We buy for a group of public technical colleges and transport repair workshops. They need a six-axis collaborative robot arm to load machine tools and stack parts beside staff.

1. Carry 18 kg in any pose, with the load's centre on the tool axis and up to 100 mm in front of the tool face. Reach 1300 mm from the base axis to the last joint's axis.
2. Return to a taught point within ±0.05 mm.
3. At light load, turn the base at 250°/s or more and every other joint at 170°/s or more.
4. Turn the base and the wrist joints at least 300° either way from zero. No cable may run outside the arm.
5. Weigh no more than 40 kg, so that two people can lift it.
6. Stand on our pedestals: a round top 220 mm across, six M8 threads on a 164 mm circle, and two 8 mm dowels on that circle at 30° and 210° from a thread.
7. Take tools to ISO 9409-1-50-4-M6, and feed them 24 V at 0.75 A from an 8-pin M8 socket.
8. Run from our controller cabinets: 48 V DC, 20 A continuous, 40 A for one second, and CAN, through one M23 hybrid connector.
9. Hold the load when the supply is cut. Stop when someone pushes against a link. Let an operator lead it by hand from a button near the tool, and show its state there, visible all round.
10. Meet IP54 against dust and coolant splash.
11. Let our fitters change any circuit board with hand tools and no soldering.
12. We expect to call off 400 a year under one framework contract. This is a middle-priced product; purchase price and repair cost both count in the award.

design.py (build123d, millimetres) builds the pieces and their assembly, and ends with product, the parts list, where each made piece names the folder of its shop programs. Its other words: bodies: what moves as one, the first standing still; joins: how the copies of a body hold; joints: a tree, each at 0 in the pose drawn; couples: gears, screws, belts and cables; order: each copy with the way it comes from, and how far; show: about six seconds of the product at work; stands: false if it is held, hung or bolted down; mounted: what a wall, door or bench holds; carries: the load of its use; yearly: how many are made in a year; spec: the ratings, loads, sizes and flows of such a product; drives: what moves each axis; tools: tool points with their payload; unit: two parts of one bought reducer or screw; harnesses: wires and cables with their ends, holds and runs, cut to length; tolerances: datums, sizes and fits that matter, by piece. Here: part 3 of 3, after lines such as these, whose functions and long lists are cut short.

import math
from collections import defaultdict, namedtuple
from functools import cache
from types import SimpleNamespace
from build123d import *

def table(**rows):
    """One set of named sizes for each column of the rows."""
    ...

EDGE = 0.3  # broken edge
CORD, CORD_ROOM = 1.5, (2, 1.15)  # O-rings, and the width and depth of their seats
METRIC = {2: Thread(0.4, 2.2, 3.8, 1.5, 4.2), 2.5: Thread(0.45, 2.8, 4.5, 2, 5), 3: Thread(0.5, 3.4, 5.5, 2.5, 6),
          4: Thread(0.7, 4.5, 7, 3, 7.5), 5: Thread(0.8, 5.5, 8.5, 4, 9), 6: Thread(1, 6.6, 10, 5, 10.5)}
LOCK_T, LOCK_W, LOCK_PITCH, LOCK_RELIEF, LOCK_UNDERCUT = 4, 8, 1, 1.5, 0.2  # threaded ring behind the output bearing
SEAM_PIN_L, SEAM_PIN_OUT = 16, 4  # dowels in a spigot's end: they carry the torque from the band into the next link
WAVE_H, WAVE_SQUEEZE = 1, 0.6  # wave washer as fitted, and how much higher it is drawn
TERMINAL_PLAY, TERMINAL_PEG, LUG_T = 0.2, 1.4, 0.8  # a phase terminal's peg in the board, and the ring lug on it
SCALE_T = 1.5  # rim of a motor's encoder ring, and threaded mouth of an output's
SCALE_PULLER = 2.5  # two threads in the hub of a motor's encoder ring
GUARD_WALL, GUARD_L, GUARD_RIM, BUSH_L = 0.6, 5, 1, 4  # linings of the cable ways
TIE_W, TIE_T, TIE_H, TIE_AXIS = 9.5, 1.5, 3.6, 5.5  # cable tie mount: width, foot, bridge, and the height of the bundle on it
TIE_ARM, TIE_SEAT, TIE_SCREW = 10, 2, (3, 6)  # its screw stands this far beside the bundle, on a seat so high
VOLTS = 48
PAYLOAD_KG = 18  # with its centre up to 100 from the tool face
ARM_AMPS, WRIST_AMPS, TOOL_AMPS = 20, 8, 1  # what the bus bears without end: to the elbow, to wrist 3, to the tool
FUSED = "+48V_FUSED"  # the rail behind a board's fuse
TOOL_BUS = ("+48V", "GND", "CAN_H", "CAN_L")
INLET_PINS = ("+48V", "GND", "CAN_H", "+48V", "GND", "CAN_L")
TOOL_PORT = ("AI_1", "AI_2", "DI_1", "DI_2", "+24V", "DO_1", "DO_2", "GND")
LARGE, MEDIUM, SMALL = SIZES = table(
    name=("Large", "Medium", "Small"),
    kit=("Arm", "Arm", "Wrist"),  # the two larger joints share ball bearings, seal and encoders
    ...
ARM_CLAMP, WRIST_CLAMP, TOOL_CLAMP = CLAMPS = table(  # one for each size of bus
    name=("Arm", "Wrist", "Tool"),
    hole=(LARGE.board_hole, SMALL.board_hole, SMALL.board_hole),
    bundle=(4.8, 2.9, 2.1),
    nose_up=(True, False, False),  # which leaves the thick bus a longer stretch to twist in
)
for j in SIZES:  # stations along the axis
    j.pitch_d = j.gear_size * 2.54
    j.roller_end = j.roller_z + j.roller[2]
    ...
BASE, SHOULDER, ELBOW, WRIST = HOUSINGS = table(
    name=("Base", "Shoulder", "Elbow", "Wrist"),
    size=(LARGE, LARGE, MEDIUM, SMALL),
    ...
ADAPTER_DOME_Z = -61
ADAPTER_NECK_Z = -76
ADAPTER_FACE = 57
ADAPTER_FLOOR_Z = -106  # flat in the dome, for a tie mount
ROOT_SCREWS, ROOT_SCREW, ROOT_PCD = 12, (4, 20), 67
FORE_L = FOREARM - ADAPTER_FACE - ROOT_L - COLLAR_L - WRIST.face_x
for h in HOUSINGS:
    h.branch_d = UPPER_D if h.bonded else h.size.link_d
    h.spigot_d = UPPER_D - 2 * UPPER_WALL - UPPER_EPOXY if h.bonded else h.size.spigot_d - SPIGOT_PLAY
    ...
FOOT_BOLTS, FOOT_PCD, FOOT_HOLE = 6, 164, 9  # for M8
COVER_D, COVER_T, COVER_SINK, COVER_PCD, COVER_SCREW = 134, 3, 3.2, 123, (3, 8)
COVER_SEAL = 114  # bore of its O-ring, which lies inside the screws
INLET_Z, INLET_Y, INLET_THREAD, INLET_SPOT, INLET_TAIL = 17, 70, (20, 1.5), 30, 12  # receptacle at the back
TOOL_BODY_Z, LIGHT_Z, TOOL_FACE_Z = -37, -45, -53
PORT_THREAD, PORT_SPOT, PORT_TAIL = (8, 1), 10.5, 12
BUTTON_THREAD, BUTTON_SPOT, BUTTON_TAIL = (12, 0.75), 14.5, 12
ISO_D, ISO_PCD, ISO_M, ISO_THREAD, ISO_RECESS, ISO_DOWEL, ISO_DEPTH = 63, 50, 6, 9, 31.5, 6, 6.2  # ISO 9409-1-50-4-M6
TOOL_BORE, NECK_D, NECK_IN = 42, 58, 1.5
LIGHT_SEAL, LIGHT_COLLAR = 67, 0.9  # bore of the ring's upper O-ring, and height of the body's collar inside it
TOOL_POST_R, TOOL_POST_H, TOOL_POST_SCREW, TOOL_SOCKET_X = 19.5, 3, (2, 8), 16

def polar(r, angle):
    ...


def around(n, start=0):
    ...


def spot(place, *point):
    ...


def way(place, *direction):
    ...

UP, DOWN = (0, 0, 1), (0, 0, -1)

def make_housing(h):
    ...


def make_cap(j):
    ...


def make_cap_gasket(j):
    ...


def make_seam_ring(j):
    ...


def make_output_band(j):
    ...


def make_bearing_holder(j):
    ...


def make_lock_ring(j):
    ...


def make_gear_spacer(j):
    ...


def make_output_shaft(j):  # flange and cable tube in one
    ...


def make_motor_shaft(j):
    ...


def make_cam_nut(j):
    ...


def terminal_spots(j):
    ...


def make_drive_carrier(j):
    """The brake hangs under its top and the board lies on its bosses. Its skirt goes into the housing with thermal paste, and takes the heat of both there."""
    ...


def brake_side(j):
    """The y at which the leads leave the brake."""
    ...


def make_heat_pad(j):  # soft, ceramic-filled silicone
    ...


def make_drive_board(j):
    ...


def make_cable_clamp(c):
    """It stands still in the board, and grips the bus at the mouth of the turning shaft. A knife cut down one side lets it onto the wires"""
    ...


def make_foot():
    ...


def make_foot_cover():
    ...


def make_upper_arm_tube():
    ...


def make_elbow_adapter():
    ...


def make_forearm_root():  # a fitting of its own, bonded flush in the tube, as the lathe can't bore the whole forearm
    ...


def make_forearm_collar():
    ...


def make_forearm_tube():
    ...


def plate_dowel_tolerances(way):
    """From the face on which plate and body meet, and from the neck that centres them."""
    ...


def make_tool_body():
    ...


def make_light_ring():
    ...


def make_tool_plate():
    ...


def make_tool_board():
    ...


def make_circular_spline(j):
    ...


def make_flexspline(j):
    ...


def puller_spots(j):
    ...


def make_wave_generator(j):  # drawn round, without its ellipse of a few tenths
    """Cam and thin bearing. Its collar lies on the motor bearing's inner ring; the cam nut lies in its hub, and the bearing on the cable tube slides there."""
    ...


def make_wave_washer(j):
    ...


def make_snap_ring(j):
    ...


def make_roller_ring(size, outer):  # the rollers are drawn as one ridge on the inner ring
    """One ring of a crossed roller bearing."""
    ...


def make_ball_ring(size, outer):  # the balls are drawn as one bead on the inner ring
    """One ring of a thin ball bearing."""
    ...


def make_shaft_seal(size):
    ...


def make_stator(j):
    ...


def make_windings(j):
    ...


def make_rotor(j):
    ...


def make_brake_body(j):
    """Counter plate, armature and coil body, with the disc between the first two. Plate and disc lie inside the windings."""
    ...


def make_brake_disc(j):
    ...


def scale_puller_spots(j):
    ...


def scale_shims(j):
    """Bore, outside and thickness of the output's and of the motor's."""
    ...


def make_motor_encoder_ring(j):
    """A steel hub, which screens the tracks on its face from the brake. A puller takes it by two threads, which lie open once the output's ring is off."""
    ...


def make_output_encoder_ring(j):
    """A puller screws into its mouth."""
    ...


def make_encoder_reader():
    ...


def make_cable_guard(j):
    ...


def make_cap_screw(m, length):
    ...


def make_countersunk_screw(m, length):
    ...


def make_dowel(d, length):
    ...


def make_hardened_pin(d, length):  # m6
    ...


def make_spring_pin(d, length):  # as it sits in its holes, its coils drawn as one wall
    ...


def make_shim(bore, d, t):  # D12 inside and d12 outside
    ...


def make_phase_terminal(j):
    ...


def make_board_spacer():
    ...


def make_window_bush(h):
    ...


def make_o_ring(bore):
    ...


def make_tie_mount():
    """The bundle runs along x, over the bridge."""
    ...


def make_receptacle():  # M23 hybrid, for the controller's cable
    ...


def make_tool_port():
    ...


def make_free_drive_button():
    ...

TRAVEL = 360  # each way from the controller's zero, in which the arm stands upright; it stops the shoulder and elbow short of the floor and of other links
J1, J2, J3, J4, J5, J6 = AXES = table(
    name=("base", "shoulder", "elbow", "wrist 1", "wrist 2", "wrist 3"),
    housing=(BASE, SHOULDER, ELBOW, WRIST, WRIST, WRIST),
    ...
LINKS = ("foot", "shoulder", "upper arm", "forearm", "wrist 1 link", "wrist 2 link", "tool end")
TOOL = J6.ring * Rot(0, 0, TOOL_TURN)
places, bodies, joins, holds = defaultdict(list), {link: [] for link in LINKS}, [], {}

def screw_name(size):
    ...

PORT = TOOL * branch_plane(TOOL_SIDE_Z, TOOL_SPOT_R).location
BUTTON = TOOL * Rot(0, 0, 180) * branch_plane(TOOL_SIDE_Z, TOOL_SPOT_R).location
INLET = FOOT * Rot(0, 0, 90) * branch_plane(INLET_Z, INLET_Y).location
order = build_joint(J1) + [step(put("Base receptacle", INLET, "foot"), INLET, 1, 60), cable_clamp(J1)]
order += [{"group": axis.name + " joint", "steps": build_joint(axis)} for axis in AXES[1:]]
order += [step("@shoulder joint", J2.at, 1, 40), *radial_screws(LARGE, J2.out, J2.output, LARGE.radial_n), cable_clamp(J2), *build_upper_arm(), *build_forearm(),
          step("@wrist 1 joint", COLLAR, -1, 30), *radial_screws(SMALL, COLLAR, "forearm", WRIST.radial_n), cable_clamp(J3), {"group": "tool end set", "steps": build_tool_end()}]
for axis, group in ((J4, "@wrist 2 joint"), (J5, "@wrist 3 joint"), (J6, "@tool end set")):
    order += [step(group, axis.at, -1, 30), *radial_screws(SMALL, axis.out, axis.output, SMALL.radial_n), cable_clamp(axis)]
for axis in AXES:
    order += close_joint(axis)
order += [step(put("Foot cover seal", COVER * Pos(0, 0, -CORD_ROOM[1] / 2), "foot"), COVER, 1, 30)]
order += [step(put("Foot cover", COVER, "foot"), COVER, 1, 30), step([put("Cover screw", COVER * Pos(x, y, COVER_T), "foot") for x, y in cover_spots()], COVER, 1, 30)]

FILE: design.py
# ================================================================ wiring
# 48 V, 20 A without end and 40 A for a second: from the controller's supply through the base receptacle, then from board to board through every hollow shaft,
#   on four pairs of wires as far as the elbow, on two finer pairs (8 A) to the wrists, and on a thin pair (1 A) to the tool, with the CAN pair beside them.
# The controller plans each move within these currents, as rated torque and top speed aren't asked together: the shoulder gives its rated torque up to 85 degrees a second.
# Fuses: 20 A in the controller, 8 A on the elbow's board for the wrists, 1 A on a wrist's board for the tool, and 1 A on every drive board for brake and logic.
# 5 V (encoders) and 3.3 V (logic) are made on each drive board, and its gate driver makes its own supply; 24 V, 1 A (tool port, limited to 0.85 A; light ring) on the tool board.
# Each motor hangs by three ring lugs on its board's bridge (X1 to X3), its thermistor by a plug on an input (J3), and each brake by a plug between two switches (J4).
# Both encoder rings of a joint are read by chips under its board, each by a processor of its own, and either can stop the bridge and close the brake.
# Tool port and button plug into the tool board.
# The controller has the braking resistor that keeps the rail under 54 V. Its stop button ramps the drives down and then cuts the 48 V, and the six brakes close by their springs.
# To free a person without mains, its hold-to-run release key feeds the bus from a battery, and one brake at a time opens with its motor's leads shorted as a damper.
# CAN runs on a twisted pair without a jacket (20 mm lay) from plug to plug. The supply wires lie loosely beside it, so that a section winds up alike both ways.
# Each section is made and tested with both its plugs, laid as the seam that it crosses is closed, and held on both sides of its joint.
COLOURS = {"+48V": "red", "GND": "black", "CAN_H": "white", "CAN_L": "blue"}
CAN_WIRE = "AWG26 PTFE flex twisted pair"
WRIST_WIRE = "0.25 mm2"  # two for each pole, fine enough for the wrists' short shafts
COIL = ((52, 1.5, 110), (46, 6, 100), (43, 12, 80), (42, 17, 50), (41, 20, 10), (41, 21, -30), (42, 20, -80), (43, 18, -130))  # in a wrist's branch: x, radius, angle
PORT_COLOURS = ("white", "brown", "green", "yellow", "grey", "pink", "blue", "red")


def held(name):
    """The step at which a tie or clamp closes."""
    return holds[name]["after"]


def trail(place, *points):
    return [spot(place, *p) for p in points]


def through_shaft(axis):
    """From the clamp in the board to the output side."""
    j = axis.housing.size
    return trail(axis.at, (0, 0, j.stack_end), (0, 0, j.gear_z), (0, 0, j.roller_z - j.pilot[1]))


def through_window(axis):
    """From the branch socket, down the board's notch and out into the branch."""
    h, j = axis.housing, axis.housing.size
    z, x = h.window[1] - h.lift, (j.notch[0] + h.bush_x) / 2
    if h is WRIST:
        return trail(axis.at, (25, -9, j.board_z + 6), (x, -2, j.board_z), (x + 2, 0, z + 8), (j.r, -3, z), (41, -12, h.branch_z + 10))
    return trail(axis.at, (x, -5, (j.board_z + z) / 2 + 2), (j.r - 8 if h is BASE else j.r, 0, z))


def round_pocket(axis):
    """The bus leaves the shaft in an open spiral, which lies free in the next wrist's branch and shares the twist with the stretch in the shaft."""
    return trail(axis.at * Pos(0, 0, WRIST.branch_z), *[(x, *polar(r, a)) for x, r, a in COIL])


def bus_harness(name, after, first, second, via, amps, power="AWG20", fused=False):
    """One section of the chain; each end is (end, its pins' nets). A solder cup of the receptacle takes two wires."""
    wires = []
    for net, colour in COLOURS.items():
        starts, ends = ([pin for pin, on in enumerate(pins, 1) if on == net] for _, pins in (first, second))
        size, load = (CAN_WIRE, 0.05) if net.startswith("CAN") else (f"{power} PTFE flex", amps / len(ends))
        label = f"{FUSED}>{net}" if fused and net == "+48V" else net
        wires += [[label, f"a.{a}", f"b.{b}", f"{size} {colour}", load] for a, b in zip(2 * starts, ends)]
    via = ["a", *via, "b"]
    stops = [k for k, p in enumerate(via) if isinstance(p, str)]
    runs = [{"via": via[a:b + 1], **({"cover": "braid"} if via[a + 1] > FORE_L else {})} for a, b in zip(stops, stops[1:])]  # sleeved in the arm tubes
    return {"name": name, "after": after, "ends": {"a": first[0], "b": second[0]}, "holds": {p: holds[p] for p in via if p in holds}, "runs": runs, "wires": wires}


def socket(axis, ref, after):
    """J1 leads through the shaft, J2 through the branch."""
    j = axis.housing.size
    pins, (_, _, heading) = j.buses[ref == "J2"], j.branch_socket if ref == "J2" else j.shaft_socket
    return {"board": axis.board, "ref": ref, "out": way(axis.at, *polar(1, heading), 0), "after": after, "keyed": f"label {ref}; both sockets carry the same nets"}, pins


def lead_end(copy, place, at, out, row, pitch):
    return {"on": copy, "by": "lead", "at": spot(place, *at), "out": way(place, *out), "row": way(place, *row), "pitch": pitch}


def motor_leads(axis):
    """They stand upright while carrier and board go in beside them; then each is bent over, and its ring lug screwed to its terminal."""
    j = axis.housing.size
    z, top = j.stack_end + j.winding, j.board_top + j.terminal[1]
    return [{"name": f"{axis.name} motor lead ".capitalize() + phase, "after": f"@{axis.name} board",
             "ends": {"motor": lead_end(axis.windings, axis.at, (x, j.phase_y, z), UP, (1, 0, 0), j.phase_pitch),
                      "lug": {"on": terminal, "by": f"ring M{j.terminal_screw[0]}", "mm2": j.lug_mm2, "at": spot(axis.at, x, y, top), "out": way(axis.at, 0, 1, 0), "row": way(axis.at, *UP)}},
             "runs": [["motor", j.motor_lead_l, *trail(axis.at, (x, j.phase_y, j.carrier_end)), "lug"]],
             "wires": [[f"PHASE_{phase}", "motor.1", "lug.1", f"{j.motor_lead} PTFE {colour}", j.motor_amps]]}
            for phase, colour, terminal, (x, y) in zip("UVW", ("red", "white", "black"), axis.terminals, terminal_spots(j))]


def sensor_leads(axis):
    j = axis.housing.size
    return {"name": f"{axis.name} thermistor leads".capitalize(), "after": f"@{axis.name} board",
            "ends": {"sensor": lead_end(axis.windings, axis.at, (*j.sensor_lead, j.stack_end + j.winding), UP, (1, 0, 0), 1), "board": {"board": axis.board, "ref": "J3"}},
            "runs": [["sensor", j.sensor_lead_l, *trail(axis.at, (*j.sensor_lead, j.board_z)), "board"]],
            "wires": [[net, f"sensor.{k}", f"board.{k}", "AWG28 PTFE yellow", 0.01] for k, net in enumerate(("WINDING", "GND"), 1)]}


def brake_leads(axis):
    j = axis.housing.size
    x = j.brake_socket[0]
    edge = -math.sqrt(j.board_d ** 2 / 4 - x ** 2)
    return {"name": f"{axis.name} brake leads".capitalize(), "after": axis.brake,
            "ends": {"coil": lead_end(axis.brake, axis.at, (x, brake_side(j), j.brake_end - 1), (0, -1, 0.5), (1, 0, 0), 1.25), "board": {"board": axis.board, "ref": "J4", "after": f"@{axis.name} board"}},
            "runs": [["coil", j.brake_lead_l, *trail(axis.at, (x, edge - 1.5, j.board_z + 1)), "board"]],
            "wires": [[net, f"coil.{k}", f"board.{k}", "AWG28 PTFE blue", j.brake_amps] for k, net in enumerate(("+48V_SAFE", "BRAKE"), 1)]}


def tool_leads(name, copy, place, tail, ref, side, nets):
    """Their slack lies in a bow along the body's bore."""
    bow = [(side * x, side * y, z) for x, y, z in ((14, 6, -26), (6, 16, -22), (-4, 16, -18), (-3, 10, -14), (8, 9, -14), (TOOL_SOCKET_X - 1, 1, -20))]
    return {"name": name, "after": "Free drive button-1",
            "ends": {"part": lead_end(copy, place, (0, 0, -tail), DOWN, (0, 1, 0), 0.8), "board": {"board": "Tool board-1", "ref": ref, "fitted_in_place": nets is TOOL_PORT}},
            "runs": [["part", 90, *trail(TOOL, *bow), "board"]],
            "wires": [[net, f"part.{k}", f"board.{k}", f"AWG28 PTFE {colour}", 0.8 if net in ("+24V", "GND") else 0.1] for k, (net, colour) in enumerate(zip(nets, PORT_COLOURS), 1)]}


tool_feed = {"board": J6.board, "ref": "J5", "after": held("wrist 3 clamp")}, TOOL_BUS
tool_socket = {"board": "Tool board-1", "ref": "J1"}, TOOL_BUS
receptacle = {"on": "Base receptacle-1", "by": "solder", "at": spot(INLET, 0, 0, -INLET_TAIL), "out": way(INLET, *DOWN),
              "pins": {str(k): spot(INLET, *polar(5.5, a), -INLET_TAIL) for k, a in enumerate(around(6), 1)}}, INLET_PINS
bend = trail(J3.out, (0, 0, ADAPTER_DOME_Z), (-2, 0, ADAPTER_FLOOR_Z + 14))
neck = trail(J3.out, (ADAPTER_FACE, 0, ADAPTER_NECK_Z - 10))
collar = trail(J4.at, (80, -10, WRIST.branch_z - 8), (50, -15, WRIST.branch_z - 11))
harnesses = [  # a number in a run is the free length to the next hold or end
    bus_harness("Base bus", "Base receptacle-1", receptacle, socket(J1, "J1", held("base clamp")), [31, "foot", 190, *through_shaft(J1)[::-1], "base clamp", 21], ARM_AMPS),
    bus_harness("Shoulder bus", held("base branch"), socket(J1, "J2", held("base branch")), socket(J2, "J1", held("shoulder clamp")),
                [16, "base", 70, *through_window(J1), "base branch", 175, *through_shaft(J2)[::-1], "shoulder clamp", 21], ARM_AMPS),
    bus_harness("Upper arm bus", "@elbow joint", socket(J2, "J2", "@elbow joint"), socket(J3, "J2", "@elbow joint"),
                [16, "shoulder", 660, *through_window(J2), *through_window(J3)[::-1], "elbow", 15], ARM_AMPS),
    bus_harness("Forearm bus", held("adapter"), socket(J3, "J1", held("elbow clamp")), socket(J4, "J2", "@wrist 1 joint"),
                [19, "elbow clamp", 210, *through_shaft(J3), *bend, "adapter", 500, *neck, *collar, "wrist 1 branch", 65, *through_window(J4)[::-1]], WRIST_AMPS, WRIST_WIRE, fused=True),
    *[bus_harness(f"{a.name} bus".capitalize(), held(b.name + " branch"), socket(a, "J1", held(a.name + " clamp")), socket(b, "J2", held(b.name + " branch")),
                  [13, a.name + " clamp", 183, *through_shaft(a), *round_pocket(b), b.name + " branch", 65, *through_window(b)[::-1]], WRIST_AMPS, WRIST_WIRE) for a, b in ((J4, J5), (J5, J6))],
    bus_harness("Tool bus", held("tool"), tool_feed, tool_socket, [10, "wrist 3 clamp", 125, *through_shaft(J6), "tool", 11], TOOL_AMPS, "AWG26", fused=True),
    *[leads for axis in AXES for leads in (*motor_leads(axis), sensor_leads(axis), brake_leads(axis))],
    tool_leads("Tool port leads", "Tool port-1", PORT, PORT_TAIL, "J2", 1, TOOL_PORT),
    tool_leads("Button leads", "Free drive button-1", BUTTON, BUTTON_TAIL, "J3", -1, ("BUTTON", "GND")),
]


# ================================================================ list of pieces
BLACK = "#141416 paint"
CAST, BAR, STRONG, STEEL = "aluminium A356", "aluminium 6061-T6", "aluminium 7075-T6", "alloy steel 42CrMo4"
pieces = {}


def made(name, material, finish, **more):
    pieces[name] = {"folder": name.lower().replace(" ", "_"), "material": material, "finish": finish, **more}


def bought(name, sold_as, material, finish, grams, **more):
    pieces[name] = {"bought": sold_as, "material": material, "finish": finish, "grams": grams, **more}


def thread(male, d, pitch, z0, z1, x=0, y=0):
    return {"male": male, "d": d, "pitch": pitch, "from": [x, y, z0], "to": [x, y, z1]}


def by(size):
    return " x ".join(map(str, size))


for name in ("Base housing", "Shoulder housing", "Elbow housing", "Wrist housing", "Elbow adapter"):
    made(name, CAST, BLACK)
for name in ("Foot", "Upper arm tube", "Forearm root", "Forearm tube", "Forearm collar", "Tool body"):
    made(name, BAR, BLACK)
made("Tool plate", STRONG, "black anodised")
made("Foot cover", "aluminium 5052-H32", "black anodised")
made("Light ring", "PC", "#b4ffc4 plastic")
made("Tool board", "FR4", "green plastic")

READERS = {1.28: "iC-MU", 1.5: "iC-MU150", 2: "iC-MU200"}  # by pole width
GRAMS = table(spline=(850, 445, 130), cup=(340, 178, 56), cam=(510, 267, 84), stator=(615, 255, 112), windings=(395, 250, 65), rotor=(367, 149, 58),
              roller=((196, 154), (155, 115), (72, 48)), brake=(570, 325, 75), disc=(45, 25, 6), motor_ball=((17, 16), (17, 16), (3, 3)),
              inner_ball=((23, 19), (23, 19), (4, 3)), seal=(6, 6, 2), pin=(4.6, 3, 0.7), rings=((56, 20), (56, 20), (26, 15)), clip=(4.2, 4.2, 1.3), washer=(1.5, 1.5, 0.3), seam_pin=(1.6, 0.9, 0.9),
              terminal=(0.6, 0.6, 0.2))


def shim(name, size):
    bore, d, t = size
    bought(name, f"shim ring {by(size)}, steel, DIN 988, its thickness chosen at assembly", "steel", "bright steel", round(7.85e-3 * math.pi / 4 * (d * d - bore * bore) * t, 1))


for j, g in zip(SIZES, GRAMS):
    made(f"{j.name} cap", "PC-ABS", "#141416 plastic")
    made(f"{j.name} cap gasket", "foam", "black rubber")
    made(f"{j.name} seam ring", "rubber NBR", "#f07814 plastic")
    made(f"{j.name} output band", STEEL if j is LARGE else STRONG, BLACK)  # the base's whole torque bends the large one's web to and fro
    made(f"{j.name} bearing holder", *((STEEL, "blackened steel") if j.holder_nose else (STRONG, "aluminium")))  # the arm tilts on the larger ones' noses
    made(f"{j.name} gear spacer", STRONG, "aluminium")
    made(f"{j.name} output shaft", STEEL, "blackened steel")
    made(f"{j.name} motor shaft", STEEL, "blackened steel", threads=[thread(True, *j.nut_thread, j.nut_z, j.nut_end)])
    if j.holder_nose:
        made(f"{j.name} lock ring", STEEL, "blackened steel", threads=[thread(True, j.lock_d, LOCK_PITCH, j.roller_end, j.roller_end + LOCK_T)])
        pieces[f"{j.name} bearing holder"]["threads"] = [thread(False, j.lock_d, LOCK_PITCH, j.lock_end, j.relief_z + LOCK_RELIEF)]
    for h in (h for h in HOUSINGS if h.size is j):
        gear = f"strain wave reducer, high-torque cup component set {j.gear_size}, {h.ratio} to 1, {h.gear_nm[0]} N m; wave generator with a ground bore, and pin holes, to order"
        bought(f"{h.name} circular spline", gear, "cast iron", "grey steel", g.spline)
        bought(f"{h.name} flexspline", gear, "alloy steel", "bright steel", g.cup)
        bought(f"{h.name} wave generator", gear, "bearing steel", "bright steel", g.cam,
               threads=[thread(False, j.puller[0], METRIC[j.puller[0]].pitch, j.gear_z, j.gear_end - EDGE, x, y) for x, y in puller_spots(j)])
    bought(f"{j.name} drive pin", f"coiled spring pin {by(j.pin)}, heavy duty, ISO 8748", "spring steel", "blackened steel", g.pin)
    bought(f"Seam pin {j.seam_pin}", f"hardened dowel pin {j.seam_pin} m6 x {SEAM_PIN_L}, steel, ISO 8734", "hardened steel, 60 HRC", "ground steel", g.seam_pin)
    motor = f"frameless torque motor {j.stator_d} x {j.stack}, bore {j.rotor_bore}, {j.motor_nm} N m, wound for {j.motor_rpm} rpm without load at 48 V, with thermistor"
    bought(f"{j.name} motor stator", motor, "laminated silicon steel", "steel", g.stator)
    bought(f"{j.name} motor windings", motor, "copper, potted", "copper", g.windings)
    bought(f"{j.name} motor rotor", motor, "steel ring with neodymium magnets", "nickel", g.rotor)
    brake = f"thin spring-applied brake {j.brake_nm} N m, 48 V to pull in and half to hold, hollow shaft {j.brake_hub[0]}; ears to order"
    bought(f"{j.name} brake body", brake, "mild steel S235", "zinc steel", g.brake)
    bought(f"{j.name} brake disc", brake, "steel disc with linings", "dark grey plastic", g.disc)
    for k, ring in enumerate(("outer", "inner")):
        bought(f"{j.name} output bearing {ring} ring", f"crossed roller bearing {by(j.roller)}, both rings in one piece, preloaded, sealed, {j.roller_kn} kN", "bearing steel", "ground steel", g.roller[k])
        bought(f"{j.kit} motor bearing {ring} ring", f"thin section ball bearing {by(j.motor_ball)}, sealed, clearance C3", "bearing steel", "ground steel", g.motor_ball[k])
        bought(f"{j.kit} tube bearing {ring} ring", f"thin section ball bearing {by(j.inner_ball)}, sealed", "bearing steel", "ground steel", g.inner_ball[k])
    bought(f"{j.kit} shaft seal", f"rotary shaft seal {by(j.seal)}, FKM", "rubber FKM", "black rubber", g.seal)
    bought(f"{j.kit} snap ring", f"bore circlip without lugs SB {j.motor_ball[1]} x {j.clip[2]}, groove {j.clip[0]}", "spring steel", "blackened steel", g.clip, flexible=True)
    bought(f"{j.kit} wave washer", f"wave spring washer {by(j.washer)}, {j.waves} waves, {WAVE_H + WAVE_SQUEEZE:g} high, for a bearing of {j.inner_ball[1]} mm", "spring steel", "blackened steel", g.washer, flexible=True)
    pullers = ([thread(False, *j.output_puller, j.output_ring[2], j.output_ring[2] - SCALE_T)],
               [thread(False, SCALE_PULLER, METRIC[SCALE_PULLER].pitch, j.motor_ring[2], 0, x, y) for x, y in scale_puller_spots(j)])
    for shaft, (pairs, pole), under, grams, threads in zip(("output", "motor"), j.scales, scale_shims(j), g.rings[::-1], pullers):
        bought(f"{j.kit} {shaft} encoder ring", f"absolute magnetic encoder ring, nonius tracks of {pairs} and {pairs - 1} pole pairs, poles {pole} wide; hub to order, bore {under[0]} H5, ground",
               "steel with bonded ferrite", "grey steel", grams, threads=threads)
        shim(f"{j.kit} {shaft} encoder shim", under)
        bought(f"Encoder reader {pole}", f"{READERS[pole]} nonius encoder chip with differential Hall sensors, 18 bit, DFN-16", "epoxy", "black plastic", 0.07)
    bought(f"{j.kit} cable guard", f"flanged nylon cable bush for a {j.guard_d} mm hole", "PA6", "white plastic", 0.3)
    made(f"{j.name} drive carrier", BAR, "aluminium")
    made(f"{j.name} heat pad", "silicone", "grey plastic")
    made(f"{j.board} drive board", "FR4", "green plastic")
    made(f"{j.kit} cam nut", STEEL, "blackened steel", threads=[thread(False, *j.nut_thread, j.nut[1], 0)])
    m = j.terminal_screw[0]
    bought(f"{j.kit} phase terminal", f"solder-in threaded board terminal M{m}, {by(j.terminal[:2])}, tinned brass", "brass", "tin", g.terminal,
           threads=[thread(False, m, METRIC[m].pitch, j.terminal[1], -TERMINAL_PEG)])
for c in CLAMPS:
    made(f"{c.name} cable clamp", "rubber NBR", "black rubber")
shim("Small bearing shim", SMALL.roller_shim)
bought("Wrist board spacer", f"round spacer M{TOOL_POST_SCREW[0]} x {TOOL_POST_H}, bore 2.2, outside 4, nylon", "PA6", "white plastic", 0.1)
bought("Arm window bush", f"nylon edging strip {BUSH_L} wide, cut to line a {BASE.window[0] + BASE.window_run} x {BASE.window[0]} slot", "PA6", "white plastic", 0.2)
bought("Wrist window bush", f"nylon cable bush for a {WRIST.window[0]} mm hole, {BUSH_L} long", "PA6", "white plastic", 0.1)
pieces["Light ring seal"] = {"bought": f"ORING {NECK_D}x{CORD}"}
pieces["Tool body seal"] = {"bought": f"ORING {LIGHT_SEAL}x{CORD}"}
pieces["Foot cover seal"] = {"bought": f"ORING {COVER_SEAL}x{CORD}"}
bought("Tie mount", f"low screw-on cable tie mount {TIE_ARM + TIE_W} x {TIE_W}, for M{TIE_SCREW[0]}, heat-stabilised nylon", "PA6", "white plastic", 0.4)
bought("Base receptacle", "M23 hybrid panel receptacle, 6 pins and earth to the shell, 250 V, 20 A, screw-in M20 with its seal", "brass, nickel plated", "nickel", 55, threads=[thread(True, *INLET_THREAD, 0, -INLET_TAIL)])
bought("Tool port", "M8 panel connector, 8 pins, 30 V, 1.5 A, screw-in, with its seal and leads", "brass, nickel plated", "nickel", 5, threads=[thread(True, *PORT_THREAD, 0, -PORT_TAIL)])
bought("Free drive button", "short panel push button 12 mm, momentary, domed, with its seal and leads", "aluminium", "black anodised", 5, threads=[thread(True, *BUTTON_THREAD, 0, -BUTTON_TAIL)])
pieces["Cover screw"] = {"bought": f"ISO10642 M{COVER_SCREW[0]}x{COVER_SCREW[1]}"}
for name in places:
    if name.startswith(("Cap screw", "Dowel")):
        pieces[name] = {"bought": name.replace("Cap screw", "ISO4762").replace("Dowel", "ISO2338")}
for size in (ROOT_SCREW, MEDIUM.radial_screw, SMALL.radial_screw):
    pieces[screw_name(size)]["finish"] = "zinc steel"


def copies(name, piece):
    return [place * piece for place in places[name]]


if __name__ == "__main__":
    assembly = Compound(children=[
        *copies("Foot", make_foot()),  # Foot
        *copies("Foot cover", make_foot_cover()),  # Foot cover
        *copies("Base housing", make_housing(BASE)),  # Base housing
        *copies("Shoulder housing", make_housing(SHOULDER)),  # Shoulder housing
        *copies("Elbow housing", make_housing(ELBOW)),  # Elbow housing
        *copies("Wrist housing", make_housing(WRIST)),  # Wrist housing
        *copies("Upper arm tube", make_upper_arm_tube()),  # Upper arm tube
        *copies("Elbow adapter", make_elbow_adapter()),  # Elbow adapter
        *copies("Forearm root", make_forearm_root()),  # Forearm root
        *copies("Forearm tube", make_forearm_tube()),  # Forearm tube
        *copies("Forearm collar", make_forearm_collar()),  # Forearm collar
        *copies("Tool body", make_tool_body()),  # Tool body
        *copies("Light ring", make_light_ring()),  # Light ring
        *copies("Tool plate", make_tool_plate()),  # Tool plate
        *copies("Tool board", make_tool_board()),  # Tool board
        *copies("Tool port", make_tool_port()),  # Tool port
        *copies("Free drive button", make_free_drive_button()),  # Free drive button
        *copies("Encoder reader 1.28", make_encoder_reader()),  # Encoder reader 1.28
        *copies("Encoder reader 1.5", make_encoder_reader()),  # Encoder reader 1.5
        *copies("Encoder reader 2", make_encoder_reader()),  # Encoder reader 2
        *copies("Tie mount", make_tie_mount()),  # Tie mount
        *copies("Light ring seal", make_o_ring(NECK_D)),  # Light ring seal
        *copies("Tool body seal", make_o_ring(LIGHT_SEAL)),  # Tool body seal
        *copies("Tool cable clamp", make_cable_clamp(TOOL_CLAMP)),  # Tool cable clamp
        *copies("Foot cover seal", make_o_ring(COVER_SEAL)),  # Foot cover seal
        *copies("Base receptacle", make_receptacle()),  # Base receptacle
        *copies("Large cap", make_cap(LARGE)),  # Large cap
        *copies("Large cap gasket", make_cap_gasket(LARGE)),  # Large cap gasket
        *copies("Large seam ring", make_seam_ring(LARGE)),  # Large seam ring
        *copies("Large output band", make_output_band(LARGE)),  # Large output band
        *copies("Large bearing holder", make_bearing_holder(LARGE)),  # Large bearing holder
        *copies("Large lock ring", make_lock_ring(LARGE)),  # Large lock ring
        *copies("Large gear spacer", make_gear_spacer(LARGE)),  # Large gear spacer
        *copies("Large output shaft", make_output_shaft(LARGE)),  # Large output shaft
        *copies("Large motor shaft", make_motor_shaft(LARGE)),  # Large motor shaft
        *copies("Large drive carrier", make_drive_carrier(LARGE)),  # Large drive carrier
        *copies("Large heat pad", make_heat_pad(LARGE)),  # Large heat pad
        *copies("Base circular spline", make_circular_spline(LARGE)),  # Base circular spline
        *copies("Shoulder circular spline", make_circular_spline(LARGE)),  # Shoulder circular spline
        *copies("Base flexspline", make_flexspline(LARGE)),  # Base flexspline
        *copies("Shoulder flexspline", make_flexspline(LARGE)),  # Shoulder flexspline
        *copies("Base wave generator", make_wave_generator(LARGE)),  # Base wave generator
        *copies("Shoulder wave generator", make_wave_generator(LARGE)),  # Shoulder wave generator
        *copies("Large brake body", make_brake_body(LARGE)),  # Large brake body
        *copies("Large brake disc", make_brake_disc(LARGE)),  # Large brake disc
        *copies("Large motor stator", make_stator(LARGE)),  # Large motor stator
        *copies("Large motor windings", make_windings(LARGE)),  # Large motor windings
        *copies("Large motor rotor", make_rotor(LARGE)),  # Large motor rotor
        *copies("Large output bearing outer ring", make_roller_ring(LARGE.roller, outer=True)),  # Large output bearing outer ring
        *copies("Large output bearing inner ring", make_roller_ring(LARGE.roller, outer=False)),  # Large output bearing inner ring
        *copies("Medium cap", make_cap(MEDIUM)),  # Medium cap
        *copies("Medium cap gasket", make_cap_gasket(MEDIUM)),  # Medium cap gasket
        *copies("Medium seam ring", make_seam_ring(MEDIUM)),  # Medium seam ring
        *copies("Medium output band", make_output_band(MEDIUM)),  # Medium output band
        *copies("Medium bearing holder", make_bearing_holder(MEDIUM)),  # Medium bearing holder
        *copies("Medium lock ring", make_lock_ring(MEDIUM)),  # Medium lock ring
        *copies("Medium gear spacer", make_gear_spacer(MEDIUM)),  # Medium gear spacer
        *copies("Medium output shaft", make_output_shaft(MEDIUM)),  # Medium output shaft
        *copies("Medium motor shaft", make_motor_shaft(MEDIUM)),  # Medium motor shaft
        *copies("Medium drive carrier", make_drive_carrier(MEDIUM)),  # Medium drive carrier
        *copies("Medium heat pad", make_heat_pad(MEDIUM)),  # Medium heat pad
        *copies("Elbow circular spline", make_circular_spline(MEDIUM)),  # Elbow circular spline
        *copies("Elbow flexspline", make_flexspline(MEDIUM)),  # Elbow flexspline
        *copies("Elbow wave generator", make_wave_generator(MEDIUM)),  # Elbow wave generator
        *copies("Medium brake body", make_brake_body(MEDIUM)),  # Medium brake body
        *copies("Medium brake disc", make_brake_disc(MEDIUM)),  # Medium brake disc
        *copies("Medium motor stator", make_stator(MEDIUM)),  # Medium motor stator
        *copies("Medium motor windings", make_windings(MEDIUM)),  # Medium motor windings
        *copies("Medium motor rotor", make_rotor(MEDIUM)),  # Medium motor rotor
        *copies("Medium output bearing outer ring", make_roller_ring(MEDIUM.roller, outer=True)),  # Medium output bearing outer ring
        *copies("Medium output bearing inner ring", make_roller_ring(MEDIUM.roller, outer=False)),  # Medium output bearing inner ring
        *copies("Small cap", make_cap(SMALL)),  # Small cap
        *copies("Small cap gasket", make_cap_gasket(SMALL)),  # Small cap gasket
        *copies("Small seam ring", make_seam_ring(SMALL)),  # Small seam ring
        *copies("Small output band", make_output_band(SMALL)),  # Small output band
        *copies("Small bearing holder", make_bearing_holder(SMALL)),  # Small bearing holder
        *copies("Small bearing shim", make_shim(*SMALL.roller_shim)),  # Small bearing shim
        *copies("Small gear spacer", make_gear_spacer(SMALL)),  # Small gear spacer
        *copies("Small output shaft", make_output_shaft(SMALL)),  # Small output shaft
        *copies("Small motor shaft", make_motor_shaft(SMALL)),  # Small motor shaft
        *copies("Small drive carrier", make_drive_carrier(SMALL)),  # Small drive carrier
        *copies("Small heat pad", make_heat_pad(SMALL)),  # Small heat pad
        *copies("Wrist circular spline", make_circular_spline(SMALL)),  # Wrist circular spline
        *copies("Wrist flexspline", make_flexspline(SMALL)),  # Wrist flexspline
        *copies("Wrist wave generator", make_wave_generator(SMALL)),  # Wrist wave generator
        *copies("Small brake body", make_brake_body(SMALL)),  # Small brake body
        *copies("Small brake disc", make_brake_disc(SMALL)),  # Small brake disc
        *copies("Small motor stator", make_stator(SMALL)),  # Small motor stator
        *copies("Small motor windings", make_windings(SMALL)),  # Small motor windings
        *copies("Small motor rotor", make_rotor(SMALL)),  # Small motor rotor
        *copies("Small output bearing outer ring", make_roller_ring(SMALL.roller, outer=True)),  # Small output bearing outer ring
        *copies("Small output bearing inner ring", make_roller_ring(SMALL.roller, outer=False)),  # Small output bearing inner ring
        *copies("Arm drive board", make_drive_board(LARGE)),  # Arm drive board
        *copies("Elbow drive board", make_drive_board(MEDIUM)),  # Elbow drive board
        *copies("Arm motor encoder ring", make_motor_encoder_ring(LARGE)),  # Arm motor encoder ring
        *copies("Arm output encoder ring", make_output_encoder_ring(LARGE)),  # Arm output encoder ring
        *copies("Arm cable guard", make_cable_guard(LARGE)),  # Arm cable guard
        *copies("Arm cable clamp", make_cable_clamp(ARM_CLAMP)),  # Arm cable clamp
        *copies("Arm output encoder shim", make_shim(*scale_shims(LARGE)[0])),  # Arm output encoder shim
        *copies("Arm motor encoder shim", make_shim(*scale_shims(LARGE)[1])),  # Arm motor encoder shim
        *copies("Arm phase terminal", make_phase_terminal(LARGE)),  # Arm phase terminal
        *copies("Arm cam nut", make_cam_nut(LARGE)),  # Arm cam nut
        *copies("Arm snap ring", make_snap_ring(LARGE)),  # Arm snap ring
        *copies("Arm wave washer", make_wave_washer(LARGE)),  # Arm wave washer
        *copies("Arm window bush", make_window_bush(BASE)),  # Arm window bush
        *copies("Arm shaft seal", make_shaft_seal(LARGE.seal)),  # Arm shaft seal
        *copies("Arm motor bearing outer ring", make_ball_ring(LARGE.motor_ball, outer=True)),  # Arm motor bearing outer ring
        *copies("Arm motor bearing inner ring", make_ball_ring(LARGE.motor_ball, outer=False)),  # Arm motor bearing inner ring
        *copies("Arm tube bearing outer ring", make_ball_ring(LARGE.inner_ball, outer=True)),  # Arm tube bearing outer ring
        *copies("Arm tube bearing inner ring", make_ball_ring(LARGE.inner_ball, outer=False)),  # Arm tube bearing inner ring
        *copies("Wrist drive board", make_drive_board(SMALL)),  # Wrist drive board
        *copies("Wrist board spacer", make_board_spacer()),  # Wrist board spacer
        *copies("Wrist motor encoder ring", make_motor_encoder_ring(SMALL)),  # Wrist motor encoder ring
        *copies("Wrist output encoder ring", make_output_encoder_ring(SMALL)),  # Wrist output encoder ring
        *copies("Wrist cable guard", make_cable_guard(SMALL)),  # Wrist cable guard
        *copies("Wrist cable clamp", make_cable_clamp(WRIST_CLAMP)),  # Wrist cable clamp
        *copies("Wrist output encoder shim", make_shim(*scale_shims(SMALL)[0])),  # Wrist output encoder shim
        *copies("Wrist motor encoder shim", make_shim(*scale_shims(SMALL)[1])),  # Wrist motor encoder shim
        *copies("Wrist phase terminal", make_phase_terminal(SMALL)),  # Wrist phase terminal
        *copies("Wrist cam nut", make_cam_nut(SMALL)),  # Wrist cam nut
        *copies("Wrist snap ring", make_snap_ring(SMALL)),  # Wrist snap ring
        *copies("Wrist wave washer", make_wave_washer(SMALL)),  # Wrist wave washer
        *copies("Wrist window bush", make_window_bush(WRIST)),  # Wrist window bush
        *copies("Wrist shaft seal", make_shaft_seal(SMALL.seal)),  # Wrist shaft seal
        *copies("Wrist motor bearing outer ring", make_ball_ring(SMALL.motor_ball, outer=True)),  # Wrist motor bearing outer ring
        *copies("Wrist motor bearing inner ring", make_ball_ring(SMALL.motor_ball, outer=False)),  # Wrist motor bearing inner ring
        *copies("Wrist tube bearing outer ring", make_ball_ring(SMALL.inner_ball, outer=True)),  # Wrist tube bearing outer ring
        *copies("Wrist tube bearing inner ring", make_ball_ring(SMALL.inner_ball, outer=False)),  # Wrist tube bearing inner ring
        *copies("Cap screw M2x4", make_cap_screw(2, 4)),  # Cap screw M2x4
        *copies("Cap screw M2.5x8", make_cap_screw(2.5, 8)),  # Cap screw M2.5x8
        *copies("Cap screw M2x6", make_cap_screw(2, 6)),  # Cap screw M2x6
        *copies("Cap screw M2x8", make_cap_screw(2, 8)),  # Cap screw M2x8
        *copies("Cap screw M3x5", make_cap_screw(3, 5)),  # Cap screw M3x5
        *copies("Cap screw M3x10", make_cap_screw(3, 10)),  # Cap screw M3x10
        *copies("Cap screw M3x12", make_cap_screw(3, 12)),  # Cap screw M3x12
        *copies("Cap screw M3x45", make_cap_screw(3, 45)),  # Cap screw M3x45
        *copies("Cap screw M3x6", make_cap_screw(3, 6)),  # Cap screw M3x6
        *copies("Cap screw M3x8", make_cap_screw(3, 8)),  # Cap screw M3x8
        *copies("Cap screw M4x10", make_cap_screw(4, 10)),  # Cap screw M4x10
        *copies("Cap screw M4x20", make_cap_screw(4, 20)),  # Cap screw M4x20
        *copies("Cap screw M4x8", make_cap_screw(4, 8)),  # Cap screw M4x8
        *copies("Cap screw M5x14", make_cap_screw(5, 14)),  # Cap screw M5x14
        *copies("Cap screw M5x16", make_cap_screw(5, 16)),  # Cap screw M5x16
        *copies("Cap screw M5x40", make_cap_screw(5, 40)),  # Cap screw M5x40
        *copies("Cap screw M5x8", make_cap_screw(5, 8)),  # Cap screw M5x8
        *copies("Cap screw M6x12", make_cap_screw(6, 12)),  # Cap screw M6x12
        *copies("Cap screw M6x16", make_cap_screw(6, 16)),  # Cap screw M6x16
        *copies("Cap screw M6x20", make_cap_screw(6, 20)),  # Cap screw M6x20
        *copies("Cap screw M6x45", make_cap_screw(6, 45)),  # Cap screw M6x45
        *copies("Dowel 2x6", make_dowel(2, 6)),  # Dowel 2x6
        *copies("Dowel 3x8", make_dowel(3, 8)),  # Dowel 3x8
        *copies("Large drive pin", make_spring_pin(*LARGE.pin)),  # Large drive pin
        *copies("Medium drive pin", make_spring_pin(*MEDIUM.pin)),  # Medium drive pin
        *copies("Small drive pin", make_spring_pin(*SMALL.pin)),  # Small drive pin
        *copies("Seam pin 3", make_hardened_pin(3, SEAM_PIN_L)),  # Seam pin 3
        *copies("Seam pin 4", make_hardened_pin(4, SEAM_PIN_L)),  # Seam pin 4
        *copies("Cover screw", make_countersunk_screw(*COVER_SCREW)),  # Cover screw
    ])

product = {
    "name": "Six-axis collaborative robot arm, 18 kg, 1300 mm",
    "yearly": 400,
    "pieces": pieces,
    "bodies": bodies,
    "joins": joins,
    "joints": [{"name": a.name, "type": "hinge", "on": on, "moves": moves, "at": spot(a.at, 0, 0, a.housing.size.roller_z + a.housing.size.roller[2] / 2), "axis": way(a.at, *UP),
                "range": [round(end - a.posed, 1) for end in (-TRAVEL, TRAVEL)]} for a, on, moves in zip(AXES, LINKS, LINKS[1:])]
    + [{"name": a.name + " rotor", "type": "hinge", "on": a.case, "moves": a.name + " rotor", "at": spot(a.at, 0, 0, a.housing.size.motor_ball_z),
        "axis": way(a.at, *(UP if a.case == on else DOWN))} for a, on in zip(AXES, LINKS)],
    "couples": [{"follows": a.name + " rotor", "drive": a.name, "ratio": -a.housing.ratio, "between": [a.cam, a.cup], "unit": True} for a in AXES],
    "drives": [{"joint": a.name, "by": [a.stator, a.rotor], "rated": min(h.gear_nm[0], round(h.size.motor_nm * h.ratio * h.size.efficiency)),
                "peak": min(h.gear_nm[1], round(h.size.motor_peak * h.ratio * h.size.efficiency)), "speed": 6 * h.top_rpm / h.ratio, "brake": True} for a in AXES for h in [a.housing]],
    "tools": [{"on": "Tool plate-1", "at": spot(TOOL, 0, 0, TOOL_FACE_Z), "payload_kg": PAYLOAD_KG}],
    "carries": [{"on": ["Tool plate-1"], "newtons": round(9.81 * PAYLOAD_KG)}],
    "harnesses": harnesses,
    "tolerances": {"Tool plate": plate_dowel_tolerances(DOWN), "Tool body": plate_dowel_tolerances(UP)},
    "order": order,
    "show": [{"light": True, "seconds": 0.3},
             {"move": {"base": -35, "shoulder": 70, "elbow": -15, "wrist 1": -55, "wrist 3": -180}, "seconds": 1.6},
             {"move": {"shoulder": 35, "elbow": -20, "wrist 1": -15}, "seconds": 0.9},
             {"move": {"base": 75, "shoulder": 55, "elbow": -30, "wrist 1": -25, "wrist 2": 90}, "seconds": 1.4},
             {"move": {"wrist 3": 180}, "seconds": 1.3},
             {"move": {a.name: 0 for a in AXES}, "seconds": 1.4}],
    "stands": False,
    "mounted": ["Foot-1"],
    # without its controller
    "spec": {"grams": 32500, "volts": 48, "watts": VOLTS * ARM_AMPS, "ip": 54, "mates": [["Tool plate-1", f"PCD {ISO_PCD}"], ["Foot-1", f"PCD {FOOT_PCD}"]]},
}
